## Background
University and city libraries want a guide robot near the entrance. It greets visitors, answers questions on a touch screen and leads people to a shelf or desk. We sell it from our catalogue, about 1,000 a year, and library staff set it up themselves.

We make service machines in our own machine shop and assembly hall. Regular suppliers cast, weld, extrude, print, form and mould, cut and bend sheet, wind springs, coat, and build electronics.

## Goals
- Lead a visitor at 1 m/s, and turn on the spot within a circle of 650 mm.
- Carry a screen of at least 9 inches with its middle 1.1 to 1.3 m above the floor.
- Turn the screen 80° to one side and 180° to the other, so that it can face a person who follows, and tilt it from level to 35° upward. It must stay up without power.
- Work for 12 hours on a charge and recharge within 8.
- Show its state to people on every side.
- Let a caretaker change the battery with the covers on.

## Constraints
- At most 1.5 m tall and 36 kg, for two people to lift.
- Level indoor floors, with bevelled thresholds of 8 mm.
- Our existing dock: for 25 V packs, 6 A, two sprung contacts 40 mm apart and 60 mm above the floor, and an infrared beacon.
- Loads: a 40 N push at the top of the head must not throw it over. It also takes a 100 N slap on its emergency stop, a 200 N kick at the base and a 9 N m twist of the head.
- Gaps that close as the head moves stay at 25 mm or more (ISO 13854).
- Covers that enclose the battery and contacts meet UL 94 V-0.
- Works cost of €3,000, with tooling spread over three years.

The designer's answer:

I plan for 31 kg, a weight of 304 N. The hardest demand is a tall, narrow body that people push.

## Moving and staying upright

**1. The driven wheels stand on the centre line.** With the axle 100 mm behind the middle, a 530 mm base would sweep 730 mm. On the centre line the charging contacts sweep farthest, about 561 mm. The rest of the 650 mm circle is for steering error.

**2. The wheels are sprung between four casters.** Fixed wheels would hang free wherever the casters bridge a dip. Each wheel slides on two 12 mm posts, 8 mm down and 10 mm up. The posts also tie the floor plate to the lower deck; a swing arm would need that structure as well.

Each spring gives 0.49 N/mm × 34.5 mm = 17 N. Two springs and about 39 N of wheel and carrier press a tyre down with 73 N, so the casters keep 52 % of the weight.

**3. Hub motors drive directly.** At a friction of 0.6 a tyre slips at 73 × 0.6 × 0.1015 = 4.4 N m, and the motor is rated at 5 N m. A geared motor with a belt would add parts and no useful force. At 113 rpm the 203 mm tyre runs at 1.2 m/s.

**4. Ball units catch a push.** A caster needs room to swivel and its contact can end up inward, so casters alone let the body rock early. Eight ball units stand at radius 251, 10 mm off the floor. Their nearest tipping line is 251 × cos 26° = 226 mm from the middle. Before any lean is counted, that holds 304 × 0.226 / 1.338 = 51 N at the top of the head. The balls roll, so the robot gives way and doesn't trip. The 4 mm floor plate is steel, where weight helps; the decks above are aluminium.

**5. The lidar looks out of a slot in the base.** On a mast it would look over chairs and children. Here the front 240° are clear; four deck spacers and the cable duct shade sectors behind. Two depth cameras in the chest look ahead and 25° down.

## Carrying a head that people twist

**6. Two slotted profiles form the column.** A load-bearing tube would need large openings for the electronics. The push puts 40 × 1.096 = 44 N m on the feet, 22 N m each. With about 51,000 mm⁴ a 20 × 40 profile sees 22,000 × 20 / 51,000 = 9 MPa. Profile from stock needs no tool, which serves the cost aim.

**7. The pan shaft has its own bearings.** The push bends the neck with 40 × 0.347 = 14 N m, too much for a small gearmotor's shaft. Two 6806 bearings 45 mm apart take it, with 14 / 0.045 = 310 N on the lower one.
- The motor gives 0.4 N m. The 17:51 gears make that about 1 N m after losses, at 90°/s.
- Head and neck, some 2.6 kg at 90 mm, need 0.11 N m to reach that speed in 0.3 s.
- There is no brake. A hand turns the head until a steel finger meets a pin at radius 44. There 9 N m becomes 205 N, which bends the 5 mm pin to 100 MPa.

**8. A worm tilts the head.** Spur gears would need a brake to keep it up. The worm's lead angle of 4.3° locks while friction stays above 0.075.
- Motor, 17:23 gears and 32-tooth wheel give 0.15 × 1.35 × 32 × 0.35 = 2.3 N m. A 1.5 kg head needs at most 0.85 N m, even with all its mass at the glass.
- The push acts 140 mm from the hinge: 5.6 N m, or 233 N on the wheel. One acetal tooth sees 233 / (12 × 1.5 × 0.36) = 36 MPa, against a yield of about 60.

**9. The head's cables twist in column and neck.** A slip ring for power and data would cost more. The cables are gripped at a height of 668 mm and pass through the shaft's 20 mm bore. The shortest has 385 mm to take ±135°, or 351° a metre, and 358° at the hard stops; the cable is rated for 360. That leaves next to nothing, so its life under twist is to be tested.

## Power, stop and skin

**10. One pack slides in from below.** It holds 25 V × 30 Ah = 750 Wh, which is 62 W over 12 hours. The stop button has two contacts: one cuts the neck's drives, the other brakes the wheels and a second later opens their supply.

**11. The skin is moulded.** Thermoformed shells would need trimming and separate bosses on every robot. With the one for the spring seats there are twenty moulds. At an assumed €15,000 each over 3,000 robots they add €100 a robot. Both side flares come from one mould, and so do all three diffusers. Rim, skirts, slot liner and contact block are ABS V0; flare, column and shoulder are plain ABS.

## Making
- **Laser-cut sheet, bent where needed:** floor plate, decks, brackets, waist and spine plates, head carrier. Changes cost no tooling.
- **Milled:** wheel carriers, tilt case and lugs, which need bores or slots in exact places.
- **Turned:** pan housing and shaft, neck sleeve, worm, hinge pin. Gears are turned and hobbed.
- **Moulded:** covers, with 1° of draft on most walls and 4° where mould halves shut on each other; also the spring seats, which serve as droop stops too.
- **Bought:** hub motors, casters, ball units, gearmotors, bearings, battery, wheel driver, computers, sensors, display and glass.

## Assembly and service
1. Fit casters, posts, sprung carriers and the battery strap with its electronics to the floor plate.
2. Fit wheels, rim, ball units and light band from below.
3. Close the base with lower deck, lidar and liner. Add skirts, battery and hatch.
4. Bolt on the upper deck with its uprights, then the waist and spine plates.
5. Add the pan unit, neck sleeve and shoulder cap, then the tilt unit and the head.
6. Test, then fit flare and column covers.

For service, four screws at the back free the column covers; the flare panels' screws lie under them. A wheel slides 16 mm outward and drops through the floor plate.

## Check against the brief
The model that follows lacks the changes named below; all of them hold up its release.
- **Volume, 1,000 a year:** the processes suit it; the hours each robot takes in our shop and hall have to be worked out.
- **Setup by library staff:** not shown. Where two people grip the robot and how staff teach it the building must be settled.
- **Speed and turning circle:** speed met, 1.2 m/s. The circle is 561 mm in the model; whether the wider base named below keeps within the 650 mm has to be checked.
- **Height and mass:** height met, 1.36 m with the head at its highest. I plan for 31 kg, but my tally of pieces comes to 32.6 kg. That leaves 3.4 kg for the wider base, larger pack, bumper and cliff sensor named below; their weight has to be checked.
- **Screen:** met, 10.1 inches, middle at 1.20 to 1.23 m.
- **Head travel:** met, −90 to +180° and −2 to +37°. The worm's hold without power is to be tested with grease.
- **12 hours:** to be tested. At full draw the electronics take (2 + 1.8 + 0.9) A × 12 V = 56 W. That leaves 6 W for converter losses and driving, so idle time must save the rest. Missed on a day without idle time: the pack must grow, sized from the measured draw, which costs weight and charging time. Whether it still fits under its strap and charges within 8 hours has to be checked.
- **Recharge:** met, because the power board switches both computers off while charging. The other electronics take 0.9 A × 12 V / 25 V = 0.4 A of the 6 A, which makes 30 / 5.6 = 5.4 hours, before converter losses and the taper. At full draw the electronics would take 56 W / 25 V = 2.2 A, and 30 / 3.8 = 7.9 hours would leave no room for either.
- **State shown all round:** met by a light band under the rim, all the way round. People who stand close see it as a glow on the floor; its strength in daylight is to be tested.
- **Battery change:** met through the hatch for two people, with the robot raised or laid down. Missed for one caretaker: a tilting stand must bear up to 36 kg, at extra cost.
- **Thresholds of 8 mm:** the clearance is met, with 10 mm under the balls; the climb is to be tested.
- **Dock:** met, contacts 40 mm apart at 60 mm, with two beacon receivers.
- **40 N push:** to be tested if it builds up slowly; I expect it to hold 40 to 45 N, depending on how the casters stand. Missed if it comes at once in the worst direction, where I expect a fall from about 36 N. A wider floor plate and rim must set the ball units farther out; how far has to be worked out, and it takes steering room and adds weight.
- **100 N slap:** seat to be tested. A steady 100 N at that height would tip the robot: 94 N m against 69. A slap is too short for that: 94 N m for 0.1 s, on some 9 kg m² about the tipping line, give 5 J, and a fall takes about 20 J.
- **200 N kick:** to be tested.
- **9 N m twist:** met at the stops, where the pin sees 100 MPa and mild steel yields at about 235; turning the motor backward is to be tested.
- **25 mm gaps:** met at nominal size only, up to the hard stops, with 25 mm over the knuckle and 27 mm at the chin. The slots in the lugs set these stops at −5 and +40°, 3° beyond the working range; another 3° would shrink the gaps to about 22 and 20 mm. At the upper stop the knuckle has nothing to spare, so the tolerances of shell and slots have to be checked, and the slots shortened to make room for them.
- **V-0 covers:** met in the choice of ABS V0, if the grade is rated V-0 down to the 1.1 mm of the slot liner's collar; the supplier has to confirm that.
- **€3,000:** not costed; the robot must be priced with all these changes before release. Stock profile, untooled sheet and shared moulds serve it.

Trade-off I accept, since the brief names level floors: without a parking brake it creeps on a ramp.

It has no bumper or cliff sensor, so open stairs must be kept out of its area. Both must be added and trip the wheel driver's quick stop: the cliff sensor a braking distance before the front casters reach the edge, the bumper at a touch. The bumper's travel and the speed near people have to be worked out together.

design.py (build123d, millimetres) builds the pieces and their assembly, and ends with product, the parts list, where each made piece names the folder of its shop programs. Its other words: bodies: what moves as one, the first standing still; joins: how the copies of a body hold; joints: a tree, each at 0 in the pose drawn; stops: copies that meet at the end of a range; couples: gears, screws, belts and cables; rolls: how it runs on the floor; springs: their two ends; cables: drawn only; order: each copy with the way it comes from, and how far; show: about six seconds of the product at work; slack: loose by nature, but captive; along: threaded on before the wire is fixed; yearly: how many are made in a year; spec: the ratings, loads, sizes and flows of such a product; lead: screwed in along its way; drives: what moves each axis. Part 1 of 4:

FILE: design.py
"""Library guide robot: two driven wheels under a flared skirt, a slim column, and a screen head that pans and tilts."""
from functools import cache
from math import acos, asin, atan, cos, degrees, pi, radians, sin, sqrt, tan

from build123d import *


# ---------------------------------------------------------------- covers
WALL, SEAM, DRAFT, SHUT_OFF = 3, 0.8, 1, 4  # faces along which a mould's halves shut on each other lean by the last
RIM_R, RIM_Z0, RIM_Z1, RIM_EDGE = 265, 35, 87, 7
RIM_BORE_R, EAR_R, EAR_W = 233, 224, 20  # flange under the floor plate
EAR_ANGLES = range(0, 360, 60)  # angles round the robot count from the front toward +x
RIM_SLOT_L = 6.5  # radial slots centre the rim on its screws and studs, however it has shrunk
GATE_ANGLES, GATE_TAB_R, GATE_TAB_W = range(30, 360, 60), 229, 8  # tabs that keep the rim's gate marks off the diffusers' seat
WELL_R, WELL_Z, WELL_D, WELL_WALL = 251, 80, 9.5, 2  # screw wells of the rim
PANEL_WELLS, SKIRT_WELLS = (-38, 0, 38), (58, 108, 166)
EYE_D, EYE_Z, EYE_ANGLE = 8, 70, 51
DOCK_EYE_ANGLES, RANGE_HOLE_D = (170, 190), 16  # a beacon receiver on each side of the contacts, and a range sensor between them
SKIRT_TOP_R, SKIRT_BULGE, SLOT_Z0, SLOT_Z1 = 179, 2, 223, 242
SKIRT_SEAM = ((133, -120), (211, -160))
SKIRT_LIP_Z, SKIRT_BORE_R, LIP_T = WELL_Z, 166, 2.2
FLARE_BEND, FLARE_SLOPE, FLARE_BEND_Z, WAIST_R, WAIST_Z = 300, 24, 450, 102, 509
FLARE_SEAM = ((SLOT_Z1 - 12, 8), (275, -1.5), (325, -6.5), (410, -2), (WAIST_Z, 4.5), (WAIST_Z + 30, 6))  # height, offset from the diagonal
FLARE_LIP_Z, FLARE_SCREW_Z, FLARE_PAD_Y = 530, 520, 96.5
TAB_X, TAB_Y, TAB_W, TAB_T, TAB_H, FOOT_L = 50, 147, 16, 3.3, 2.8, 25  # tabs of the flare panels in the upper deck
PORT_Z, PORT_D, PORT_LENS_D, PORT_SEAT_Y, PORT_LENS_T = 369, 44, 36, -102.5, 2
PORT_GATE_Z, PORT_GATE_D = PORT_Z - PORT_LENS_D / 2, 2.4  # the gate mark on the bezel's back lies in a notch of its seat
COLUMN_R, SHOULDER_Z, TOP_Z, TOP_R = 103.5, 991, 1032, 81
WINDOW_Z, WINDOW_W, WINDOW_H, WINDOW_R, WINDOW_T = 938, 96, 38, 13, 1.5
EMBLEM_Z, EMBLEM_D, EMBLEM_SEAT, EMBLEM_T = 886, 42, 1, 1.8
WINDOW_GATE_W, EMBLEM_GATE_W, GATE_ROOM = 8, 2.4, 0.6  # the seams under window and emblem have room for their gate marks
COVER_SCREWS = [(x, z) for x in (-86, 86) for z in (575, 875)]
COLUMN_RIBS, LAP = (650, 810), 3
STOP_Z, STOP_SEAT_Y, STOP_D, SWITCH_Z, SWITCH_SEAT_Y, SWITCH_D = 935, 99.5, 22, 860, 101.5, 16
COLUMN_VENT_Z, FLARE_VENT_Z, VENT_W, VENT_H, VENT_PITCH, VENT_COUNT = 758, 304, 3, 56, 8, 12
CAP_SCREWS = [(x, y) for x in (-48, 48) for y in (-48, 48)]
BOSS_D, PILOT_D, SMALL_BOSS_D, SMALL_PILOT_D = 7.6, 3.1, 6, 2.3  # for 3.9 and 2.9 screws
BAND_R0, BAND_R1, BAND_H, BAND_T, BAND_LEAD_ANGLE = 233, 244, 6, 2, 200  # light band
CONTACT_X, CONTACT_Z, CONTACT_D, CONTACT_T, CONTACT_STUD = 20, 60, 20, 2, 28
BLOCK_W, BLOCK_H, BLOCK_Y, CONTACT_PAD_Y = 76, 32, 277, 259.6

# ---------------------------------------------------------------- chassis
FLOOR_R, FLOOR_Z0, FLOOR_T, EDGE_BREAK = 257, RIM_Z0 + WALL, 4, 0.4
FLOOR_Z, EDGE_NOTCH = FLOOR_Z0 + FLOOR_T, 13  # the rim's receivers and studs pass notches in the plate's edge
ANTI_TIP_R, ANTI_TIP_Z, ANTI_TIP_SPREAD = 251, 10, 19  # anti-tip ball units, a pair at each caster; they clear a 10 mm step and roll over a bevelled threshold
ANTI_TIP_D, ANTI_TIP_FLATS, ANTI_TIP_BALL, ANTI_TIP_PROUD, ANTI_TIP_STUD = 13, 11, 8, 2.5, 8
WHEEL_D, WHEEL_W, WHEEL_X, AXLE_D, AXLE_FLATS, AXLE_BORE = 203, 46, 145, 16, 12, 7.5
AXLE_Z, DROOP, BUMP = WHEEL_D / 2, 8, 10
POST_X, POST_Y, PILLAR_Y, POST_D, POST_SPIGOT_D, POST_THREAD, TOMMY_D, TOMMY_Z = 101, 42, 152, 12, 9, 20, 4, 32
CARRIER_T, CARRIER_W, CARRIER_Z0, CARRIER_Z1, CARRIER_CORNER, CARRIER_CAP_Y = 30, 116, -5.5, 57.5, 8, 20  # heights from the axle
BUSH_D, BUSH_L, BUSH_PLAY = 21, 30, 0.2  # LM12UU linear ball bearings, two on each post
SPRING_D, SPRING_WIRE, SPRING_COILS, SPRING_FREE = 20, 1.4, 12, 88
CLAMP_W, CLAMP_L, CLAMP_T, CLAMP_Y, CLAMP_THREAD, SEAT_T, SEAT_NOSE_D = 28, 50, 8, 15, 15, 2.5, 15.8
WHEEL_SHIFT, WHEEL_SLOT_L = 16, 182  # a wheel slides outward, then drops through the floor plate
CASTER_X, CASTER_Y, CASTER_H, CASTER_WHEEL_D, CASTER_TRAIL, CASTER_ROOM = 110, 147, 80, 60, 16, 98
CASTER_HOLES = [(x, y) for x in (-22, 22) for y in (-16, 16)]
BRACKET_T, BRACKET_W, BRACKET_LEG, BRACKET_L = 3, 48, 52, 148
BRACKET_HOLES = [(x, y) for x in (-67.5, 67.5) for y in (-10, 10)]
BATTERY_W, BATTERY_L, BATTERY_H, BATTERY_R, PAD_T, PAD_GAP, PAD_Y, PAD_CORNER = 120, 170, 120, 6, 8, 5.5, 72, 5
NOTCH_Y, NOTCH_W, NOTCH_DEPTH = 63, 30, 17  # room for fingers beside the battery
PLUG_Y, PLUG_W, PLUG_D, PLUG_REACH, PLUG_FLANGE_T, PLUG_H, PLUG_HOLES = -50, 26, 10, 12, 3, 10, [(x, 0) for x in (-19, 19)]  # the battery slides onto its plug
HATCH_W, HATCH_L, HATCH_T, HATCH_HOLES = 164, 182, 3, [(x, y) for x in (-68, 68) for y in (-38, 0, 38)]
STRAP_T, STRAP_W, STRAP_L, STRAP_H = 1.5, 100, 212, BATTERY_H + PAD_GAP - FLOOR_T
STRAP_HOLES = [(x, y) for x in (-35, 35) for y in (-98, 98)]
STANDOFF_H, BOARD_T = 8, 1.6
SHELF_Z = FLOOR_Z + STRAP_H + STANDOFF_H
STRAP_LEG = BATTERY_L / 2 + 3
DRIVER_Z, DRIVER_W, DRIVER_L, DRIVER_H, DRIVER_HOLES = 112, 72, 62, 18, [(x, y) for x in (-43, 43) for y in (-25, 25)]
POWER_Y, POWER_W, POWER_L, POWER_HOLES = 30, 140, 120, [(x, y) for x in (-43, 43) for y in (-50, 50)]
HEADERS = {  # board sockets with their plugs: what they are, width, depth, height. On each board a plug fits only the sockets of its own pin-out
    "Battery socket": ("XT60 male board socket with plug, 30 A, 60 A peak", 16, 8, 20), "Drive socket": ("XT60 female board socket with plug, 30 A, 60 A peak", 16, 8, 20),
    "Charge socket": ("XT30 board socket with plug, 15 A", 10, 5, 14),
    **{f"Power socket {n}P": (f"Micro-Fit 3.0 latching socket with plug, {n} pins, 8 A a pin", 1.5 * n + 3.7, 8, 12) for n in (2, 4, 6, 8)},
    **{f"Signal socket {n}P": (f"JST PH keyed socket with plug, {n} pins, 2 A a pin", 2 * n + 2, 4.5, 8) for n in range(2, 8)}}
HEAVY_PINS = {"Battery socket": (7.2, 4.5), "Drive socket": (7.2, 4.5), "Charge socket": (5, 2.7)}  # XT60 and XT30: pitch and hole
POWER_SOCKETS = {"battery": ("Battery socket", 59, -12), "wheels": ("Drive socket", 59, -31), "charge": ("Charge socket", 60, 53), "trunk": ("Power socket 8P", 6, 20), "stop": ("Power socket 4P", 6, 6),
                 "switch": ("Signal socket 2P", 8, 33), "gauge": ("Signal socket 4P", 9, -54), "driver": ("Signal socket 7P", 27, -54), "light": ("Signal socket 5P", -58, 54), "range": ("Signal socket 6P", -12, 54),
                 "front eye": ("Signal socket 3P", 60, -54), "right eye": ("Signal socket 3P", 30, 54), "left eye": ("Signal socket 3P", -30, 54)}
LOWER_R, LOWER_T, LOWER_Z = 174, 3, SLOT_Z0 - WALL
UPPER_R, UPPER_T, SPACER_D, SPACER_NECK_D = 166, 4, 16, 13
SPACER_H = SLOT_Z1 - UPPER_T - LOWER_Z
DUCT_Y, DUCT_D, LINER_T, LINER_GATE = 48, 56, 2, (0, -36)  # the liner's gate mark lies over a hole of the lower deck
LIDAR_Y, LIDAR_W, LIDAR_H, LIDAR_D, LIDAR_TURRET = -110, 62, 24, 56, 20
LIDAR_HOLES = [(x, y) for x in (-22, 22) for y in (-20, 20)]
SHEET_T, RISER_H, RISER_LEG, RISER_L, RISER_W = 2, 25, 35, 112, 56
RISER_HOLES = [(x, y) for x in (-47, 47) for y in (-18, 18)]
CLIP_H, CLIP_ON_CASTER = 4, (CASTER_X + 38, -CASTER_Y)  # clip of the front receiver's lead

# ---------------------------------------------------------------- column frame
UPRIGHT_X, UPRIGHT_W, UPRIGHT_D, CORE_Y, CORE_D, CORE_THREAD = 62, 20, 40, 10, 4.2, 15  # 20 x 40 profile, slot 6
GUSSET, GUSSET_T, GUSSET_HOLE = 28, 4.5, 18
WAIST_PLATE_R, WAIST_PLATE_Z, WAIST_TAB_W, WAIST_TAB_ROOT, DATUM_PIN_L = WAIST_R - WALL - SEAM, 500, 20, 89, 20
FAN_Y, FAN_W, FAN_H, FAN_HOLES = -62, 50, 15, [(x, y) for x in (-20, 20) for y in (-20, 20)]
SPINE_T, SPINE_Z0, SPINE_Z1, SPINE_SCREWS = 3, 536, 888, [(x, z) for x in (-UPRIGHT_X, UPRIGHT_X) for z in (560, 716, 850)]
SPINE_BACK, SPINE_FRONT = -UPRIGHT_D / 2, -UPRIGHT_D / 2 - SPINE_T
NAV_Z, NAV_W, NAV_D, NAV_HOLES = 635, 100, 34, [(x, z) for x in (-44, 44) for z in (-56, 56)]
MOTION_Z, MOTION_W, MOTION_H = 590, 92, 100
MOTION_HOLES = [(x, y) for x in (-40, 40) for y in (-44, 44)]
MOTION_SOCKETS = {"trunk": ("Power socket 8P", 0, -38), "head": ("Power socket 2P", -8, 38), "computer": ("Power socket 6P", -18, -20), "fan": ("Signal socket 2P", 22, -38),
                  "home": ("Signal socket 3P", -26, 38), "inertial": ("Signal socket 4P", 32, -20), "pan": ("Signal socket 6P", 27, 38), "tilt": ("Signal socket 7P", 8, 38)}
FISHEYE_Y, FISHEYE_FOOT_Y, FISHEYE_HOLES = -79, -62, [(x, 0) for x in (-11, 11)]
DEPTH_FOOT_Z, DEPTH_ARM_Z, DEPTH_Y, DEPTH_Z, DEPTH_BEND_Z, DEPTH_DOWN, DEPTH_W = 860, 878, -71, 930, 942, 25, 60
DEPTH_HOLES, FOOT_HOLES, INERTIAL_Y = [(x, 0) for x in (-23, 23)], (-14, 14), -20
WAIST_WINDOW, GROMMET_T, SLIT = (88, 80, 10), 3, (18, 1.2)
GUIDE_Z, GUIDE_Y, GUIDE_W, GUIDE_HOLE_D = 668, 15, 36, 22  # the neck's cables are free to twist from here up
TRUNK = {"trunk": (0, 24, 7), "stop": (-24, 42, 4), "switch": (24, 42, 4), "inertial": (-32, 8, 3), "lidar": (-32, -20, 4), "fisheye": (32, -20, 3)}  # x, y and diameter at the waist
NECK_LANES = {"head": (4.5, 3.5, 4.5), "data": (-4.5, 3.5, 4.5), "tilt": (0, -5, 4)}  # the same in the pan shaft

# ---------------------------------------------------------------- neck
NECK_D = 60
PAN_RANGE, TILT_RANGE, OVERRUN = (-90, 180), (-2, 37), 3
TILT = 12
NECK_WALL, NECK_Z0, NECK_Z1, SPIGOT, SOCKET_D, SOCKET_L = 3, 1013, 1150, 20, 55, 26
PLATE_R, PLATE_Z0, PLATE_T = 93, 990, 5  # top plate
PLATE_Z = PLATE_Z0 + PLATE_T
PAN_BEARING, PAN_SPAN, PAN_BORE, PAN_STEP_D, PAN_TOP = (30, 42, 7), 45, 20, 33, 1028  # 6806 bearings
HOUSING_D, HOUSING_PILOT, HOUSING_FLANGE_D, HOUSING_FLANGE_T, HOUSING_PCR = 50, 48, 70, 8, 30
PAN_FOOT_Z = PLATE_Z - PAN_SPAN - PAN_BEARING[2]
PAN_MODULE, PAN_TEETH, PAN_PINION_TEETH, PAN_GEAR_Z, PAN_GEAR_T, PAN_GEAR_PCR = 1.5, 51, 17, 1002, 8, 21.5
PAN_MOTOR_Y = -PAN_MODULE * (PAN_TEETH + PAN_PINION_TEETH) / 2 - 0.1  # 0.1 beyond the pitch circles, for the acetal gear grows when warm
PAN_MOTOR_D, PAN_MOTOR_L, PAN_MOTOR_BOSS, PAN_MOTOR_PCR = 28, 76, 14, 11
FINGER_ANGLE, FINGER_R, FINGER_W, STOP_PIN_D, BACKLASH = 135, 44, 12, 5, 0.07
PAN_SCREW_Z, CASE_SCREW_Z = 1021, 1140
TILT_Y, TILT_Z = -32, 1190
WORM_MODULE, WORM_D, WORM_L, WORM_BEVEL, WORM_SHANK_D, WHEEL_TEETH, WORM_WHEEL_W, WHEEL_BORE = 1.5, 20, 24, 30, 11, 32, 12, 15
LEAD_ANGLE = degrees(asin(WORM_MODULE / WORM_D))
LEAD = pi * WORM_D * tan(radians(LEAD_ANGLE))
WORM_Y, WORM_TOP = TILT_Y + 34.2, 1217  # 0.13 beyond the pitch circles, for the acetal wheel
WORM_HEAD_BEARING, HINGE_BEARING = (8, 22, 7), (10, 19, 5)  # 608 and 6800
WORM_BUSH, WORM_BUSH_FLANGE = (6, 8, 5), (12, 1)  # the worm's foot floats in it
TILT_MODULE, TILT_TEETH, TILT_PINION_TEETH, TILT_GEAR_T = 0.8, 23, 17, 6
TILT_MOTOR_Y, TILT_MOTOR_D, TILT_MOTOR_L, TILT_MOTOR_BOSS, TILT_MOTOR_PCR = WORM_Y - TILT_MODULE * (TILT_TEETH + TILT_PINION_TEETH) / 2, 22, 70, 10, 8
CASE_Z0, CASE_FLAT_Z, CASE_FLATS, NOSE_R = NECK_Z1 - SPIGOT, 1161, 36, 30.5
CASE_TOP = TILT_Z + NOSE_R
WHEEL_ROOM_D, WHEEL_ROOM_X, LID_D, LID_X, LID_SCREW_ANGLES = 52.5, -7.5, 54, 10, (-60, 0, 60)
HINGE_SEAT_X, HINGE_LIP_D, HINGE_PLAY, PIN_SHOULDER_D, PIN_COLLAR_D = 17, 16, 0.1, 12.5, 18
GEAR_ROOM_H, GEAR_ROOMS, WORM_BORE, WORM_LIP, MOTOR_PLATE_T = 16, ((WORM_Y, 24), (TILT_MOTOR_Y, 21)), 24, (19, 3), 4
WORM_CAP_T, WORM_CAP_PCR, WORM_CAP_RECESS = 3, 14.5, (18, 4.5)
WORM_CAP_Z = CASE_TOP + 0.25  # the cap's flange stays off the case, so that its screws always clamp the bearing
CABLE_WAY_X, CABLE_WAY_Y, CABLE_WAY_W, CABLE_X = 22, -10, 6, 29  # open notches, into which the head's cables are laid with their plugs on
MOTOR_PLATE_HOLES = [(-14, -19), (14, -19), (0, 21)]
LUG_X, LUG_T, LUG_R, LUG_FOOT, LUG_HOLES, SQUARE, LUG_RECESS = 22, 7, 10, 38, (-13, 13), 7, (12.5, 3.2)
TILT_STOP_R, TILT_SLOT_W, END_WASHER = 20, 6, (4.3, 12, 1)

# ---------------------------------------------------------------- head: x across, y back and z up from the hinge line
HEAD_W, HEAD_H, HEAD_R, HEAD_Z, GLASS_T, GLASS_RIM = 188, 283, 35, 19.5, 2, 2.5
FACE_Y, SPLIT_Y, BACK_Y, BACK_EDGE, HEAD_WALL, HEAD_DRAFT = -54, -38, 20, 18, 2.5, 1.5  # depth
HEAD_LAP, HEAD_FILLET = 2.8, 1  # depth of the shell's rebate; inside corners, small enough to leave no sink mark
NICHE_W, NICHE_Y, NICHE_TOP, NICHE_SLOPE = 65, -31, 53, 40
SCREEN_Z, SCREEN_W, SCREEN_H, SCREEN_T = 10, 143, 229, 5  # 10.1-inch panel
CAMERA_Z, CAMERA_X, MIC_Z, MIC_Y, MIC_PCR, MIC_D, MIC_H, MIC_SEAL_T, MIC_HOLE_D = 138, 16, 151.4, -15, 16, 42, 3.7, 4, 2.5
SHELL_SCREWS = [(x, z) for x in (-79, 79) for z in (-85, 118)]
CARRIER_SCREWS = [(x, z) for x in (-79, 79) for z in (-58, 70)]
BRAIN_Z, BRAIN_H, BRAIN_HOLES = 102, 56, [(x, z) for x in (-54, 54) for z in (-22, 22)]
SPEAKER_X, SPEAKER_HOLES, MODEM_X, POD_D, FLEX = -59, (-41, 41), 59, 54, (0, 64)
HEAD_INLETS, HEAD_OUTLETS = [(x, -76) for x in (-55, 55)], [(x, 122) for x in (-30, 0, 30)]
BRAIN_PORT_Y, BRAIN_PORT_Z = -34.5, 68  # the plugs of the neck's cables

UP, DOWN, FRONT, BACK, LEFT, RIGHT = (0, 0, 1), (0, 0, -1), (0, -1, 0), (0, 1, 0), (-1, 0, 0), (1, 0, 0)
ON_BASE = (Align.CENTER, Align.CENTER, Align.MIN)
CUT, CLIP = Mode.SUBTRACT, Mode.INTERSECT
CLEARANCE = {2: 2.4, 2.5: 2.9, 3: 3.4, 4: 4.5, 5: 5.5, 6: 6.6}
PITCH = {2: 0.4, 2.5: 0.45, 3: 0.5, 4: 0.7, 5: 0.8, 6: 1, 8: 1, 16: 1, 22: 1}
CLINCH = {3: (4.2, 6.3, 1.5), 4: (5.4, 7.9, 2), 5: (6.4, 8.7, 2)}  # hole, body, height
FIT, BOND, LEAD_IN = 0.05, 0.03, 0.4  # play of a sliding fit, play of a bearing seat for retaining compound, chamfer at a bore's mouth
SLIP, PRESS, LIGHT_PRESS, WASHER_T = 0.02, 0.02, 0.01, 1.6  # play of a bearing that slides into place, interference of a pressed bush and of a thin ball bearing (M7), M6 washer
SIDES = (-1, 1)
POSTS = [(s * POST_X, t * POST_Y) for s in SIDES for t in SIDES]
PILLARS = [(0, s * PILLAR_Y) for s in SIDES]
CASTERS = [(s * CASTER_X, t * CASTER_Y) for s in SIDES for t in SIDES]
DIAGONALS = range(45, 360, 90)
CORES = [(s * UPRIGHT_X, t * CORE_Y) for s in SIDES for t in SIDES]
GUSSET_FEET = [(s * UPRIGHT_X, t * (UPRIGHT_D / 2 + GUSSET_HOLE)) for t in SIDES for s in SIDES]


def rise(length, angle):
    return length * tan(radians(angle))


def around(r, angles, y=0):
    """Points on a circle about (0, y), by their angles from the front toward +x."""
    return [(r * sin(radians(a)), y - r * cos(radians(a))) for a in angles]


def spokes(r, angles):
    """Places on a circle about the origin, each with its x pointing outward."""
    return [Rot(0, 0, a - 90) * Pos(r, 0) for a in angles]


def shifted(points, dx=0, dy=0):
    return [(x + dx, y + dy) for x, y in points]


def place(x, y, z, way=UP):
    """A place whose z points that way."""
    across = RIGHT if abs(way[0]) < 1e-9 else Vector(UP).cross(Vector(way))
    return Location(Plane((x, y, z), x_dir=across, z_dir=way))


def level(points, z, way=UP):
    return [place(x, y, z, way) for x, y in points]


def upright(points, y, way=FRONT):
    return [place(x, y, z, way) for x, z in points]


def radial(r, z, angles, out=1):
    return [place(x, y, z, (out * x, out * y, 0)) for x, y in around(r, angles)]


def wall_plane(y):
    """The upright plane at y, with x across and z up; it faces the front."""
    return Plane.XZ.offset(-y)


def outline(plane, points):
    """A closed sketch through the points; a third number rounds that corner."""
    with BuildSketch(plane) as sketch:
        Polygon(*[p[:2] for p in points], align=None)
        for p in points:
            if len(p) > 2:
                fillet(sketch.vertices().sort_by_distance((*p[:2], 0))[0], p[2])
    return sketch.sketch


def strip(plane, points, t):
    """The edge of a sheet t thick that is bent along the points (its middle), with an inner radius of t."""
    ways = [(Vector(b) - Vector(a)).normalized() for a, b in zip(points, points[1:])]
    sides = {-1: [], 1: []}
    for point, a, b in zip(points, [ways[0], *ways], [*ways, ways[-1]]):
        turn, mitre = a.cross(b).Z, Vector(UP).cross(a + b) * (t / 2 / (1 + a.dot(b)))
        for side, corners in sides.items():
            corner = Vector(point) + mitre * side
            corners.append((corner.X, corner.Y, t if turn * side > 0 else 2 * t) if abs(turn) > 1e-6 else (corner.X, corner.Y))
    return outline(plane, sides[-1] + sides[1][::-1])


def hat(length, leg, foot, crown):
    """The middle line of a hat section."""
    return [(-length / 2, foot), (-leg, foot), (-leg, crown), (leg, crown), (leg, foot), (length / 2, foot)]


def pins(places, d, length, draft=0, mode=Mode.ADD):
    """Round bosses or holes that start at the places and widen by the draft."""
    with Locations(*places):
        if draft:
            Cone(d / 2, d / 2 + rise(length, draft), length, align=ON_BASE, mode=mode)
        else:
            Cylinder(d / 2, length, align=ON_BASE, mode=mode)


def drill(places, d, depth):
    pins(places, d, depth, mode=CUT)


def tap(places, d, depth):
    """Blind tapped holes: the thread, and the tap drill's hole three pitches deeper."""
    drill(places, d, depth)
    drill(places, d - PITCH[d], depth + 3 * PITCH[d])


def countersink(places, d):
    """Seats for ISO 10642 heads, whose top lies at the places."""
    for top in places:
        with Locations(top * Pos(0, 0, -1)):
            Cone(1.12 * d + 1, CLEARANCE[d] / 2, 1.12 * d + 1 - CLEARANCE[d] / 2, align=ON_BASE, mode=CUT)
    drill(places, CLEARANCE[d], 6)


def lead_in(places, d):
    with Locations(*places):
        Cone(d / 2 + LEAD_IN, d / 2 - LEAD_IN, 2 * LEAD_IN, align=ON_BASE, mode=CUT)


def holes(points, d):
    with Locations(*points):
        Circle(d / 2, mode=CUT)


def block(x, y, z, mode=Mode.ADD):
    """A box between two values on each axis."""
    with Locations((min(x), min(y), min(z))):
        Box(abs(x[1] - x[0]), abs(y[1] - y[0]), abs(z[1] - z[0]), align=Align.MIN, mode=mode)


def turned(profile):
    """The solid of a half section (r, z)."""
    with BuildPart() as part:
        revolve(outline(Plane.XZ, profile), Axis.Z)
    return part.part


def ring(d0, d1, z0, z1):
    return turned([(d0 / 2, z0), (d1 / 2, z0), (d1 / 2, z1), (d0 / 2, z1)])


def tub(plane, w, h, r, depth, draft, edge=0):
    """A rounded box that narrows by the draft as it rises from the plane; its far edge is rounded."""
    with BuildPart() as part:
        with BuildSketch(plane):
            RectangleRounded(w, h, r)
        extrude(amount=depth, taper=draft)
        if edge:
            fillet(part.faces().sort_by(Axis(plane.origin, plane.z_dir))[-1].edges(), edge)
    return part.part


def teeth(plane, module, count, helix=0):
    """An involute gear's outline, 20 degrees, with a tooth on +x."""
    pitch_r = module * count / 2 / cos(radians(helix))
    pressure = atan(tan(radians(20)) / cos(radians(helix)))
    base_r, root_r, tip_r = pitch_r * cos(pressure), pitch_r - 1.25 * module, pitch_r + module
    start_r = max(base_r, root_r)
    radii = [start_r + (tip_r - start_r) * (k / 4) ** 1.5 for k in range(5)]
    rolls = [acos(min(base_r / r, 1)) for r in radii]
    halves = [pi / 2 / count - BACKLASH / 2 / pitch_r + tan(pressure) - pressure - tan(a) + a for a in rolls]
    step = 2 * pi / count

    def spot(r, a):
        return Vector(r * cos(a), r * sin(a))

    edges = []
    for a in (k * step for k in range(count)):
        for side in SIDES:
            edges.append(Edge.make_spline([spot(r, a + side * half) for r, half in zip(radii, halves)]))
            if start_r > root_r:
                edges.append(Edge.make_line(spot(root_r, a + side * halves[0]), spot(start_r, a + side * halves[0])))
        edges.append(Edge.make_three_point_arc(spot(tip_r, a - halves[-1]), spot(tip_r, a), spot(tip_r, a + halves[-1])))
        edges.append(Edge.make_three_point_arc(spot(root_r, a + halves[0]), spot(root_r, a + step / 2), spot(root_r, a + step - halves[0])))
    with BuildSketch(plane) as sketch:
        make_face(edges)
    return sketch.sketch


# ================================================================ the skin
def skirt_r(z, inset=0):
    """Radius of the skirt, a slightly full cone, at height z and so far under its skin."""
    a, b = Vector(RIM_R, RIM_Z1), Vector(SKIRT_TOP_R, SLOT_Z0)
    bend = (b - a).length ** 2 / (8 * SKIRT_BULGE) + SKIRT_BULGE / 2
    centre = (a + b) / 2 + Vector(UP).cross(b - a).normalized() * (bend - SKIRT_BULGE)
    return centre.X + sqrt((bend - inset) ** 2 - (z - centre.Y) ** 2)


@cache
def skirt_body(inset, z0, z1):
    with BuildPart() as part:
        with BuildSketch(Plane.XZ):
            with BuildLine():
                ThreePointArc(*[(skirt_r(z, inset), z) for z in (z0, (z0 + z1) / 2, z1)])
                Polyline((skirt_r(z1, inset), z1), (0, z1), (0, z0), (skirt_r(z0, inset), z0))
            make_face()
        revolve(axis=Axis.Z)
    return part.part


@cache
def flare_body(inset, z0, z1):
    """The flare so far under its skin: a cone that runs through a hollow curve into the waist."""
    def on_curve(angle):
        return WAIST_R + FLARE_BEND - (FLARE_BEND + inset) * cos(radians(angle)), FLARE_BEND_Z - (FLARE_BEND + inset) * sin(radians(angle))

    knee = on_curve(FLARE_SLOPE)
    with BuildPart() as part:
        with BuildSketch(Plane.XZ):
            with BuildLine():
                ThreePointArc(knee, on_curve(FLARE_SLOPE / 2), on_curve(0))
                Polyline(on_curve(0), (WAIST_R - inset, z1), (0, z1), (0, z0), (knee[0] + rise(knee[1] - z0, FLARE_SLOPE), z0), knee)
            make_face()
        revolve(axis=Axis.Z)
    return part.part


def rim_r(z):
    return RIM_R - rise(RIM_Z1 - z, DRAFT)


RIM_WELLS = around(WELL_R, [*PANEL_WELLS, *SKIRT_WELLS, *[-a for a in SKIRT_WELLS]])
ANTI_TIP_ANGLES = [a + s * ANTI_TIP_SPREAD for a in DIAGONALS for s in SIDES]
ANTI_TIPS = around(ANTI_TIP_R, ANTI_TIP_ANGLES)
BRACKET_SCREWS = [p for x, y in CASTERS for p in shifted(BRACKET_HOLES, x, y)]
CONTACTS = [(s * CONTACT_X, CONTACT_Z) for s in SIDES]
EYE_ANGLES = (EYE_ANGLE, *DOCK_EYE_ANGLES)
BAND_LEAD = around((BAND_R0 + BAND_R1) / 2, [BAND_LEAD_ANGLE])
LINING_R = COLUMN_R - WALL - SEAM / 2  # lips that stand inside the column
SKIRT_LIP_R = RIM_R - WALL - 1.4


def make_rim(drilled=True):
    with BuildPart() as part:
        revolve(outline(Plane.XZ, [(RIM_BORE_R, RIM_Z0), (rim_r(RIM_Z0), RIM_Z0, RIM_EDGE), (RIM_R, RIM_Z1), (RIM_R - WALL, RIM_Z1),
                                   (rim_r(FLOOR_Z0) - WALL, FLOOR_Z0, RIM_EDGE - WALL), (RIM_BORE_R, FLOOR_Z0)]), Axis.Z)
        with BuildSketch(Plane.XY.offset(RIM_Z0)):
            with PolarLocations(EAR_R + EAR_W / 4, len(EAR_ANGLES), 90):
                RectangleRounded(1.4 * EAR_W, EAR_W, 5)
            with Locations(*spokes(RIM_BORE_R, GATE_ANGLES)):
                RectangleRounded(2 * (RIM_BORE_R - GATE_TAB_R), GATE_TAB_W, 1.5)
        extrude(amount=WALL)
        pins(level(RIM_WELLS, WELL_Z, DOWN), WELL_D + 2 * WELL_WALL, WELL_Z - RIM_Z0 - 1, DRAFT)
        pins(level(RIM_WELLS, WELL_Z - WALL, DOWN), WELL_D, WELL_Z, DRAFT, CUT)
        drill(level(RIM_WELLS, WELL_Z, DOWN), CLEARANCE[4], 2 * WALL)
        with BuildSketch(Plane.XY.offset(RIM_Z0)):
            with Locations(*spokes(EAR_R, EAR_ANGLES), *spokes(ANTI_TIP_R, ANTI_TIP_ANGLES)):
                SlotOverall(RIM_SLOT_L, CLEARANCE[4])
        extrude(amount=WALL, mode=CUT)
        drill(level([p for p in BRACKET_SCREWS if Vector(p).length > RIM_BORE_R], RIM_Z0), 5.5, WALL)
        with BuildSketch(Plane.XY.offset(RIM_Z0).rotated((0, 0, BAND_LEAD_ANGLE - 90))):  # open notch for the light band's lead
            with Locations((RIM_BORE_R, 0)):
                SlotOverall(17, 6)
        extrude(amount=WALL, mode=CUT)
        for x, z in CONTACTS:  # flat seats for the contacts' nuts
            with BuildPart():
                extrude(outline(Plane.YZ.offset(x), [(CONTACT_PAD_Y - 0.3, FLOOR_Z0 - 1), (CONTACT_PAD_Y + 2, FLOOR_Z0 - 1), (CONTACT_PAD_Y + 3, z + 8), (CONTACT_PAD_Y, z + 7), (CONTACT_PAD_Y, z - 7)]), 7, both=True)
                extrude(outline(wall_plane(RIM_R), [(x - 7, RIM_Z0), (x + 7, RIM_Z0), (x + 6.3, z + 9), (x - 6.3, z + 9)]), 10, dir=FRONT, mode=CLIP)
        if drilled:
            drill(upright(CONTACTS, RIM_R), CLEARANCE[6], 10)
            drill(radial(RIM_R, EYE_Z, EYE_ANGLES, -1), EYE_D, 10)
            drill([place(0, RIM_R, CONTACT_Z, FRONT)], RANGE_HOLE_D, 10)
    return part.part


def skirt_seam(side, gap):
    """Two points on the seam between the silver panel and a skirt half, moved toward the half by the gap."""
    a, b = (Vector(p) for p in SKIRT_SEAM)
    way = (b - a).normalized()
    return [(side * p.X, p.Y) for p in (a + way * run + Vector(UP).cross(way) * gap for run in (-60, 160))]


def skirt_piece(plan, angles):
    """A part of the skirt: its top flange lies on the lower deck, its lip stands in the rim, its bosses on the rim's wells."""
    foot = RIM_Z1 + SEAM / 2
    with BuildPart() as part:
        add(skirt_body(0, foot, SLOT_Z0))
        revolve(outline(Plane.XZ, [(0, SKIRT_LIP_Z), (SKIRT_LIP_R - 0.2, SKIRT_LIP_Z), (SKIRT_LIP_R, foot), (0, foot)]), Axis.Z)
        with BuildPart(mode=CUT) as room:
            add(skirt_body(WALL, SKIRT_LIP_Z - 1, LOWER_Z))
            pins([place(0, 0, SKIRT_LIP_Z - 1)], 2 * (SKIRT_LIP_R - LIP_T), SLOT_Z0, -DRAFT, CLIP)
            fillet(room.faces().sort_by(Axis.Z)[-1].edges(), WALL / 2)
        drill([place(0, 0, LOWER_Z - 1)], 2 * SKIRT_BORE_R, 2 * WALL)
        extrude(outline(Plane.XY, plan), SLOT_Z1, dir=UP, mode=CLIP)
        with BuildPart():
            pins(level(around(WELL_R, angles), WELL_Z), BOSS_D, 40, DRAFT / 2)
            add(skirt_body(WALL / 2, WELL_Z - 1, SLOT_Z0), mode=CLIP)
        with BuildPart(mode=CUT):
            pins(level(around(WELL_R, angles), WELL_Z), PILOT_D, 40, -DRAFT / 4)
            add(skirt_body(WALL - 0.3, WELL_Z - 1, SLOT_Z0), mode=CLIP)
    return part.part


def make_skirt_panel():
    right, left = skirt_seam(1, -SEAM / 2), skirt_seam(-1, -SEAM / 2)
    return skirt_piece([*right, (right[1][0], -300), (left[1][0], -300), *left[::-1]], PANEL_WELLS)


@cache
def make_right_skirt():
    seam = skirt_seam(1, SEAM / 2)
    return skirt_piece([*seam, (seam[1][0], 300), (SEAM / 2, 300), (SEAM / 2, seam[0][1])], SKIRT_WELLS)


def make_left_skirt():
    with BuildPart() as part:
        mirror(make_right_skirt(), Plane.YZ)
    return part.part


def make_diffuser():
    """A third of the light band's opal cover."""
    arc = 120 - 0.2
    with BuildPart() as part:
        revolve(outline(Plane.XZ.rotated((0, 0, -90 - arc / 2)),
                        [(BAND_R0, 0), (BAND_R0 + 0.2, -BAND_H, 2.4), (BAND_R1 - 0.2, -BAND_H, 2.4), (BAND_R1, 0), (BAND_R1 - BAND_T, 0),
                         (BAND_R1 - BAND_T - 0.15, BAND_T - BAND_H, 0.6), (BAND_R0 + BAND_T + 0.15, BAND_T - BAND_H, 0.6), (BAND_R0 + BAND_T, 0)]), Axis.Z, arc)
        with BuildSketch():
            with PolarLocations(EAR_R + 1, 2, -120, 120):
                RectangleRounded(18, 14, 1)
            holes(around(EAR_R, (-30, 30)), CLEARANCE[4])
        extrude(amount=-2)
    return part.part


def block_body(inset):
    return tub(Plane((0, RIM_R - 8, CONTACT_Z), x_dir=RIGHT, z_dir=BACK), BLOCK_W - 2 * inset, BLOCK_H - 2 * inset, 10 - inset, BLOCK_Y - RIM_R + 8 - inset, DRAFT, 3.5 - inset)


def make_contact_block():
    with BuildPart() as part:
        add(block_body(0))
        add(block_body(2.5), mode=CUT)
        pins(upright(CONTACTS, BLOCK_Y - 1), 11, 18, -DRAFT)
        pins(upright(CONTACTS, BLOCK_Y), CLEARANCE[6], 20, DRAFT / 2, CUT)
        drill([place(0, BLOCK_Y, CONTACT_Z, FRONT)], EYE_D, WALL)
        pins([place(0, 0, RIM_Z0)], 2 * rim_r(RIM_Z0), RIM_Z1 - RIM_Z0, DRAFT, CUT)
    return part.part


CONTACT = [(0, -CONTACT_STUD), (2.4, -CONTACT_STUD), (3, 0.6 - CONTACT_STUD), (3, 0), (CONTACT_D / 2, 0), (CONTACT_D / 2, CONTACT_T - 0.6), (CONTACT_D / 2 - 0.6, CONTACT_T), (0, CONTACT_T)]


def make_contact():
    return turned(CONTACT)


def make_slot_liner():
    """The black floor of the lidar slot, which is open all round, with a collar round the cables."""
    high, r = SPACER_H - 0.3, DUCT_D / 2 + 2
    with BuildPart() as part:
        with BuildSketch():
            Circle(SKIRT_BORE_R - SEAM)
            holes(POSTS + PILLARS, SPACER_NECK_D + 0.6)
            holes([(0, LIDAR_Y)], LIDAR_D + 4)
            holes(shifted(RISER_HOLES, dy=LIDAR_Y), CLINCH[4][1] + 1)
            holes([(0, DUCT_Y)], DUCT_D)
        extrude(amount=LINER_T)
        add(turned([(r - 0.8, LINER_T - 1), (r + 0.8, LINER_T - 1), (r + 0.55, high), (r - 0.55, high)]).moved(Pos(0, DUCT_Y)))
    return part.part


def flare_feet(y, width):
    """The plan of a panel's two feet, which are so wide at y."""
    half, spread = width / 2, rise(FOOT_L, SHUT_OFF)
    with BuildSketch(Plane.XY.offset(SLOT_Z1)) as sketch:
        with Locations(*[(s * TAB_X, y) for s in SIDES]):
            Polygon((-half, 0), (-half - spread, -FOOT_L), (half + spread, -FOOT_L), (half, 0), align=None)
    return sketch.sketch


def flare_panel(side):
    """A quarter of the flare, facing the front: 1 for the silver panels, -1 for the dark ones between them."""
    seam = [(side * offset - SEAM / 2, z) for z, offset in FLARE_SEAM]
    with BuildPart() as beyond:
        with BuildSketch(Plane.XZ.rotated((0, 0, 45))):
            with BuildLine():
                Spline(*seam)
                Polyline(seam[-1], (250, seam[-1][1]), (250, seam[0][1]), seam[0])
            make_face()
        extrude(amount=250, both=True)
    with BuildPart() as part:
        add(flare_body(0, SLOT_Z1, WAIST_Z - SEAM / 2))
        pins([place(0, 0, WAIST_Z - 1)], 2 * LINING_R, FLARE_LIP_Z - WAIST_Z + 1)
        with BuildPart(mode=CUT):
            add(flare_body(WALL, SLOT_Z1 - 1, FLARE_LIP_Z + 1))
            revolve(outline(Plane.XZ, [(WAIST_R, WAIST_Z - 8), (LINING_R - 2.5, WAIST_Z - 2), (LINING_R - 2.5, FLARE_LIP_Z + 2), (WAIST_R, FLARE_LIP_Z + 2)]), Axis.Z, mode=CUT)
        add(beyond.part, mode=CUT)
        mirror(beyond.part, Plane.YZ, mode=CUT)
        with BuildPart():  # feet that widen toward the wall, with tabs that drop into the upper deck
            extrude(outline(Plane.YZ, [(-TAB_Y - FOOT_L, SLOT_Z1), (-TAB_Y, SLOT_Z1), (-TAB_Y, SLOT_Z1 + 2), (-TAB_Y - FOOT_L, SLOT_Z1 + 2.6)]), TAB_X + TAB_W, both=True)
            extrude(flare_feet(-TAB_Y, TAB_W), 2 * WALL, both=True, mode=CLIP)
            add(flare_body(WALL / 2, SLOT_Z1 - 10, WAIST_Z), mode=CLIP)
        for s in SIDES:
            block((s * TAB_X - TAB_W / 2, s * TAB_X + TAB_W / 2), (-TAB_Y - TAB_T, -TAB_Y), (SLOT_Z1 - TAB_H, SLOT_Z1))
        pins([place(0, -FLARE_PAD_Y, FLARE_SCREW_Z, FRONT)], 14, 2, 5)
        countersink([place(0, 0.2 - LINING_R, FLARE_SCREW_Z, BACK)], 4)
    return part.part


def make_front_flare():
    with BuildPart() as part:
        add(flare_panel(1))
        with BuildPart():
            pins([place(0, PORT_SEAT_Y + 2.5, PORT_Z, FRONT)], PORT_D + 4, 30, DRAFT)
            add(flare_body(WALL / 2, SLOT_Z1, WAIST_Z), mode=CLIP)
        pins([place(0, PORT_SEAT_Y, PORT_Z, FRONT)], PORT_D - 0.7, 30, DRAFT, CUT)
        with BuildSketch(wall_plane(PORT_SEAT_Y + 5)):
            with Locations((0, PORT_Z)):
                Circle(PORT_LENS_D / 2 - 3)
            with Locations((0, PORT_GATE_Z + 3)):
                SlotOverall(10, 2 * PORT_GATE_D, rotation=90)
        extrude(amount=10, mode=CUT)
    return part.part


def make_side_flare():
    return flare_panel(-1)


def vents(z):
    with BuildSketch(wall_plane(0)) as sketch:
        with Locations((0, z)):
            with GridLocations(VENT_PITCH, 0, VENT_COUNT, 1):
                SlotOverall(VENT_H, VENT_W, rotation=90)
    return sketch.sketch


def make_rear_flare():
    with BuildPart() as part:
        add(flare_panel(1))
        extrude(vents(FLARE_VENT_Z), 200, dir=FRONT, mode=CUT)  # air inlet
    return part.part


def make_port_bezel():
    seat = place(0, PORT_SEAT_Y, PORT_Z, FRONT)
    with BuildPart() as part:
        pins([seat], PORT_D - 1, 25, -DRAFT / 2)
        pins([seat * Pos(0, 0, 2)], PORT_LENS_D + 1, 25, 3, CUT)
        drill([seat], PORT_LENS_D - 4, 3)
        add(flare_body(-0.5, SLOT_Z1, WAIST_Z), mode=CLIP)
    return part.part


def make_port_lens():
    with BuildPart() as part:
        Cylinder(PORT_LENS_D / 2, PORT_LENS_T, align=ON_BASE)
    return part.part


def column_half(side):
    """Half of the column: -1 the front, which has the inner half of the lap, 1 the back."""
    z0, z1, lap_r = WAIST_Z + SEAM / 2, SHOULDER_Z - SEAM / 2, COLUMN_R - WALL / 2
    with BuildPart() as part:
        add(ring(2 * (COLUMN_R - WALL), 2 * COLUMN_R, z0, z1))
        for z in COLUMN_RIBS:
            revolve(outline(Plane.XZ, [(lap_r, z - 0.9), (lap_r, z + 0.9), (lap_r - 9, z + 0.55), (lap_r - 9, z - 0.55)]), Axis.Z)
        block((-110, 110), (side * SEAM / 4, -side * 110), (z0 - 1, z1 + 1), CUT)
        for s in SIDES:
            if side < 0:
                extrude(outline(Plane.XY.offset(z0), [(s * (lap_r - 1.45), -1), (s * (lap_r - 0.15), -1), (s * (lap_r - 0.25), LAP), (s * (lap_r - 1.35), LAP)]), z1 - z0, dir=UP)
            else:
                extrude(outline(Plane.XY.offset(z0), [(s * 90, -1), (s * (lap_r + 0.1), -1), (s * lap_r, LAP + 0.3), (s * 90, LAP + 0.3)]), z1 - z0, dir=UP, mode=CUT)
    return part.part


def on_column(sketch, r0, r1):
    """The front of the column between two radii, inside the sketch."""
    with BuildPart() as part:
        extrude(sketch, 120, dir=FRONT)
        add(ring(2 * r0, 2 * r1, WAIST_Z, SHOULDER_Z), mode=CLIP)
    return part.part


def window_shape(grow):
    with BuildSketch(wall_plane(0)) as sketch:
        with Locations((0, WINDOW_Z)):
            RectangleRounded(WINDOW_W + 2 * grow, WINDOW_H + 2 * grow, WINDOW_R + grow)
    return sketch.sketch


def emblem_shape(grow):
    with BuildSketch(wall_plane(0)) as sketch:
        with Locations((0, EMBLEM_Z)):
            Circle(EMBLEM_D / 2 + grow)
    return sketch.sketch


def recess(shape, gate_w):
    """The outline of the recess for the window or the emblem, relieved at the gate on its lower edge."""
    with BuildSketch(wall_plane(0)) as sketch:
        add(wall_plane(0).to_local_coords(shape(0.25)))
        with Locations((0, shape(0).bounding_box().min.Z + GATE_ROOM)):
            SlotOverall(gate_w + 3, 4 * GATE_ROOM)
    return sketch.sketch


def make_front_cover():
    with BuildPart() as part:
        add(column_half(-1))
        with BuildPart():
            pins(upright(COVER_SCREWS, SPINE_FRONT), BOSS_D, 45, DRAFT / 2)
            add(ring(0, 2 * COLUMN_R - WALL, WAIST_Z, SHOULDER_Z), mode=CLIP)
        with BuildPart(mode=CUT):
            pins(upright(COVER_SCREWS, SPINE_FRONT), PILOT_D, 45, -DRAFT / 4)
            add(ring(0, 2 * (COLUMN_R - WALL + 0.3), WAIST_Z, SHOULDER_Z), mode=CLIP)
        add(on_column(recess(window_shape, WINDOW_GATE_W), COLUMN_R - WINDOW_T, COLUMN_R + 1), mode=CUT)
        extrude(window_shape(-2.5), 120, dir=FRONT, mode=CUT)
        add(on_column(recess(emblem_shape, EMBLEM_GATE_W), COLUMN_R - EMBLEM_SEAT, COLUMN_R + 1), mode=CUT)
    return part.part


BUTTON_SEATS = ((STOP_Z, STOP_SEAT_Y, STOP_D, 42), (SWITCH_Z, SWITCH_SEAT_Y, SWITCH_D, 24))  # height, face, thread, width


def make_rear_cover():
    with BuildPart() as part:
        add(column_half(1))
        with BuildPart():
            pins(upright(COVER_SCREWS, SPINE_BACK, BACK), 13.5, 100, DRAFT)
            for z, y, _, width in BUTTON_SEATS:
                pins([place(0, y - 2.5, z, BACK)], width + 4, 10, 5)
            add(ring(0, 2 * COLUMN_R - WALL, WAIST_Z, SHOULDER_Z), mode=CLIP)
        pins(upright(COVER_SCREWS, SPINE_BACK + 2.5, BACK), 9, 100, DRAFT, CUT)
        drill(upright(COVER_SCREWS, SPINE_BACK, BACK), CLEARANCE[4], 5)
        for z, y, d, width in BUTTON_SEATS:
            pins([place(0, y, z, BACK)], width, 10, 5, CUT)
            drill([place(0, y - 5, z, BACK)], d + 0.3, 10)
        extrude(vents(COLUMN_VENT_Z), 120, dir=BACK, mode=CUT)  # air outlet
    return part.part


def make_chest_window():
    return on_column(window_shape(0), COLUMN_R - WINDOW_T, COLUMN_R)


def make_emblem():
    return on_column(emblem_shape(0), COLUMN_R - EMBLEM_SEAT, COLUMN_R - EMBLEM_SEAT + EMBLEM_T)


def make_shoulder_cap():
    hole_r, lip_z = NECK_D / 2 + SEAM, SHOULDER_Z - 7
    with BuildPart() as part:
        revolve(outline(Plane.XZ, [(hole_r, TOP_Z), (TOP_R, TOP_Z, 4), (COLUMN_R - 0.05, SHOULDER_Z + 1.5), (COLUMN_R, SHOULDER_Z), (LINING_R, SHOULDER_Z), (LINING_R - 0.2, lip_z), (LINING_R - LIP_T, lip_z),
                                   (LINING_R - LIP_T - 0.3, SHOULDER_Z + 6), (TOP_R - 1.7, TOP_Z - WALL, 1.5), (hole_r, TOP_Z - WALL)]), Axis.Z)
        pins(level(CAP_SCREWS, PLATE_Z), BOSS_D, TOP_Z - PLATE_Z - 1, DRAFT / 2)
        pins(level(CAP_SCREWS, PLATE_Z), PILOT_D + 0.1, TOP_Z - PLATE_Z - WALL, -DRAFT / 2, CUT)
    return part.part


def head_body(inset, y0, y1, draft, edge=0):
    """The head's outline, so far inside, drawn from y0 toward y1."""
    plane = Plane((0, y0, HEAD_Z), x_dir=RIGHT, z_dir=(0, y1 - y0, 0))
    return tub(plane, HEAD_W - 2 * inset, HEAD_H - 2 * inset, HEAD_R - inset, abs(y1 - y0), draft, edge)


def niche(grow, front):
    """The room in which the neck swings."""
    with BuildPart() as part:
        for y in (front, BACK_Y + 2):
            top = NICHE_TOP + grow / cos(radians(NICHE_SLOPE)) + rise(y - NICHE_Y, NICHE_SLOPE)
            with BuildSketch(wall_plane(y)):
                with Locations((0, top - HEAD_H / 2)):
                    RectangleRounded(NICHE_W + 2 * (grow + rise(y - NICHE_Y, DRAFT)), HEAD_H, 6 + grow)
        loft(ruled=True)
    return part.part


def shell_body(inset):
    """The back of the head, so far under its skin."""
    with BuildPart() as part:
        add(head_body(inset, SPLIT_Y, BACK_Y - inset, HEAD_DRAFT, BACK_EDGE - inset))
        add(niche(inset, NICHE_Y if inset else SPLIT_Y - 1), mode=CUT)
    return part.part


def shell_room():
    """The room in the back of the head, rounded where the niche's walls meet the skin."""
    with BuildPart() as part:
        add(shell_body(HEAD_WALL))
        walls, skin = niche(HEAD_WALL, NICHE_Y).shell(), head_body(HEAD_WALL, SPLIT_Y, BACK_Y - HEAD_WALL, HEAD_DRAFT, BACK_EDGE - HEAD_WALL).shell()
        fillet([e for e in part.edges() if e.center().Y > NICHE_Y + 1 and all(s.distance_to(e @ 0.5) < 0.01 for s in (walls, skin))], HEAD_FILLET)
    return part.part

def make_head_bezel():
    ledge = FACE_Y + GLASS_T + HEAD_WALL
    with BuildPart() as part:
        add(head_body(0, SPLIT_Y, FACE_Y, DRAFT, 1))
        add(head_body(HEAD_WALL / 2 + 0.15, SPLIT_Y, SPLIT_Y + 2.5, HEAD_DRAFT))
        add(head_body(HEAD_WALL - 0.1, SPLIT_Y + 3, ledge, DRAFT, HEAD_FILLET), mode=CUT)
        add(head_body(GLASS_RIM - 0.4, FACE_Y, FACE_Y + GLASS_T, DRAFT), mode=CUT)
        with BuildSketch(wall_plane(ledge)):
            with Locations((0, SCREEN_Z)):
                RectangleRounded(SCREEN_W + 2, SCREEN_H + 2, 1)
            with Locations(*[(s * CAMERA_X, CAMERA_Z) for s in SIDES]):
                Circle(5)
        extrude(amount=HEAD_WALL, mode=CUT)
        bosses = upright(SHELL_SCREWS + CARRIER_SCREWS, SPLIT_Y - SHEET_T)
        pins(bosses, SMALL_BOSS_D, SPLIT_Y - SHEET_T - ledge + 1, DRAFT)
        pins(bosses, SMALL_PILOT_D, SPLIT_Y - SHEET_T - ledge + 0.5, -DRAFT / 2, CUT)
    return part.part


MICROPHONES = around(MIC_PCR, range(30, 360, 60), MIC_Y)


def make_head_shell(drilled=True):
    with BuildPart() as part:
        add(shell_body(0))
        add(shell_room(), mode=CUT)
        add(head_body(HEAD_WALL / 2, SPLIT_Y, SPLIT_Y + HEAD_LAP, HEAD_DRAFT), mode=CUT)
        with BuildPart():
            pins(upright(SHELL_SCREWS, SPLIT_Y, BACK), 10.5, 60, 0.75)
            add(shell_body(HEAD_WALL / 2), mode=CLIP)
        pins(upright(SHELL_SCREWS, SPLIT_Y + 2, BACK), 6.7, 60, 0.75, CUT)
        drill(upright(SHELL_SCREWS, SPLIT_Y, BACK), CLEARANCE[3], 3)
        with BuildSketch(wall_plane(BACK_Y)):  # speaker grille, air vents and SIM slot
            with Locations((SPEAKER_X, 0)):
                with GridLocations(0, 6, 1, 9):
                    SlotOverall(26, 2.4)
            with Locations(*HEAD_INLETS, *HEAD_OUTLETS):
                with GridLocations(0, 6, 1, 5):
                    SlotOverall(26, 2.4)
            with Locations((MODEM_X, 0)):
                SlotOverall(16, 2.6, rotation=90)
        extrude(amount=HEAD_WALL + 0.5, mode=CUT)
        if drilled:
            drill(level(MICROPHONES, MIC_Z), MIC_HOLE_D, 15)
    return part.part


def make_face_glass():
    return head_body(GLASS_RIM, FACE_Y, FACE_Y + GLASS_T, 0)


# ================================================================ chassis
FLOOR_THREADS = BRACKET_SCREWS + STRAP_HOLES + HATCH_HOLES + around(EAR_R, EAR_ANGLES) + ANTI_TIPS


def floor_openings():
    """For the casters, the battery and the wheels."""
    with BuildSketch() as sketch:
        with Locations(*CASTERS):
            Circle(CASTER_ROOM / 2)
        RectangleRounded(BATTERY_W + 2, BATTERY_L + 2, BATTERY_R + 1)
        with GridLocations(0, 2 * NOTCH_Y, 1, 2):
            RectangleRounded(BATTERY_W + 2 * NOTCH_DEPTH, NOTCH_W, 8)
        for x, w, length, r in ((WHEEL_X, WHEEL_W + 10, WHEEL_SLOT_L, 6), (WHEEL_X + WHEEL_SHIFT, WHEEL_W + 6, WHEEL_D + 4, 10), (POST_X + 5, CLAMP_W + 12, CLAMP_L + 2, 2)):
            with GridLocations(2 * x, 0, 2, 1):
                RectangleRounded(w, length, r)
    return sketch.sketch


def make_floor_plate(chamfered=True):
    """Battery, wheels and casters all come out through it, downward; the edges that a hand meets there are broken."""
    with BuildPart() as part:
        with BuildSketch():
            Circle(FLOOR_R)
            add(floor_openings(), mode=CUT)
            holes(POSTS + PILLARS, POST_SPIGOT_D)
            holes(FLOOR_THREADS, 4)
            holes(BAND_LEAD, 14)
            holes(RIM_WELLS, WELL_D + 2 * WELL_WALL + 4)
            holes(around(FLOOR_R, [EYE_ANGLE]), 2 * EDGE_NOTCH)
            with Locations((0, FLOOR_R)):
                Rectangle(2 * around(WELL_R, SKIRT_WELLS)[-1][0], 2 * EDGE_NOTCH, mode=CUT)
        extrude(amount=FLOOR_T)
        if chamfered:
            chamfer([e for w in part.faces().sort_by(Axis.Z)[0].inner_wires() if w.bounding_box().size.X > CASTER_ROOM / 2 for e in w.edges()], EDGE_BREAK)
    return part.part


def make_battery_hatch():
    with BuildPart() as part:
        with BuildSketch():
            RectangleRounded(HATCH_W, HATCH_L, 12)
            holes(HATCH_HOLES, CLEARANCE[4])
        extrude(amount=HATCH_T)
    return part.part


def make_caster_bracket():
    top = CASTER_H - FLOOR_Z
    with BuildPart() as part:
        extrude(strip(Plane.XZ, hat(BRACKET_L, BRACKET_LEG, BRACKET_T / 2, top + BRACKET_T / 2), BRACKET_T), BRACKET_W / 2, both=True)
        drill(level(BRACKET_HOLES, 0), CLEARANCE[4], BRACKET_T)
        drill(level(CASTER_HOLES, top), CLINCH[5][0], BRACKET_T)
    return part.part


POST_L = LOWER_Z - LOWER_T - FLOOR_Z
POST_Z0, POST_Z1, POST_SPIGOT_R = 0.5 - FLOOR_T, POST_L + LOWER_T - 0.5, (POST_SPIGOT_D - BOND) / 2
POST = [(0, POST_Z0), (POST_SPIGOT_R - LEAD_IN, POST_Z0), (POST_SPIGOT_R, POST_Z0 + LEAD_IN), (POST_SPIGOT_R, 0), (POST_D / 2 - 0.3, 0), (POST_D / 2, 0.3),
        (POST_D / 2, POST_L - 0.3), (POST_D / 2 - 0.3, POST_L), (POST_SPIGOT_R, POST_L), (POST_SPIGOT_R, POST_Z1 - LEAD_IN), (POST_SPIGOT_R - LEAD_IN, POST_Z1), (0, POST_Z1)]


def make_post():
    """Ground shaft; its spigots stand in reamed holes of floor plate and deck, and a pin in the cross hole holds it while it is screwed down."""
    with BuildPart() as part:
        revolve(outline(Plane.XZ, POST), Axis.Z)
        tap([place(0, 0, POST_Z0), place(0, 0, POST_Z1, DOWN)], 6, POST_THREAD)
        drill([place(-POST_D, 0, TOMMY_Z, RIGHT)], TOMMY_D, 2 * POST_D)
    return part.part


CARRIER_BORES, CARRIER_CAP_HOLES = [(0, s * POST_Y) for s in SIDES], [(0, s * CARRIER_CAP_Y) for s in SIDES]
BUSH_SEAT_D, BUSH_SEAT_L, POST_HOLE_D = BUSH_D + SLIP, 2 * BUSH_L + BUSH_PLAY, POST_D + 1


def carrier_section():
    with BuildSketch() as sketch:
        RectangleRounded(CARRIER_T, CARRIER_W, CARRIER_CORNER)
        holes(CARRIER_BORES, POST_HOLE_D)
    return sketch.sketch


def make_wheel_carrier():
    with BuildPart() as part:
        extrude(carrier_section().moved(Pos(0, 0, CARRIER_Z0)), CARRIER_Z1 - CARRIER_Z0)
        drill(level(CARRIER_BORES, CARRIER_Z1, DOWN), BUSH_SEAT_D, BUSH_SEAT_L)
        lead_in(level(CARRIER_BORES, CARRIER_Z1, DOWN), BUSH_D)
        block((-CARRIER_T, CARRIER_T), (-AXLE_D / 2 - FIT, AXLE_D / 2 + FIT), (CARRIER_Z0, AXLE_FLATS / 2), CUT)
        tap(level([(0, s * CLAMP_Y) for s in SIDES], CARRIER_Z0), 6, CLAMP_THREAD)
        tap(level(CARRIER_CAP_HOLES, CARRIER_Z1, DOWN), 4, 10)
    return part.part


def make_carrier_cap():
    """Keeps the linear bearings in, and carries the springs."""
    with BuildPart() as part:
        extrude(carrier_section(), SHEET_T)
        drill(level(CARRIER_CAP_HOLES, 0), CLEARANCE[4], SHEET_T)
    return part.part


def make_axle_clamp():
    with BuildPart() as part:
        with BuildSketch():
            Rectangle(CLAMP_W, CLAMP_L)
            holes([(0, s * CLAMP_Y) for s in SIDES], CLEARANCE[6])
        extrude(amount=CLAMP_T)
    return part.part


SPRING_Z = AXLE_Z + CARRIER_Z1 + SHEET_T
SPRING_L = LOWER_Z - LOWER_T - SEAT_T - SPRING_Z
SEAT_L = SPRING_L + SEAT_T - BUMP
SEAT_BORE, SEAT_TAPER = POST_D + 0.3, rise(SEAT_L, DRAFT)
SPRING_SEAT = [(SEAT_BORE / 2, 0), (SEAT_NOSE_D / 2, 0), (SEAT_NOSE_D / 2 + SEAT_TAPER / 2, SEAT_L - SEAT_T), (SPRING_D / 2 + 0.9, SEAT_L - SEAT_T), (SPRING_D / 2 + 1, SEAT_L), (SEAT_BORE / 2 + SEAT_TAPER, SEAT_L)]
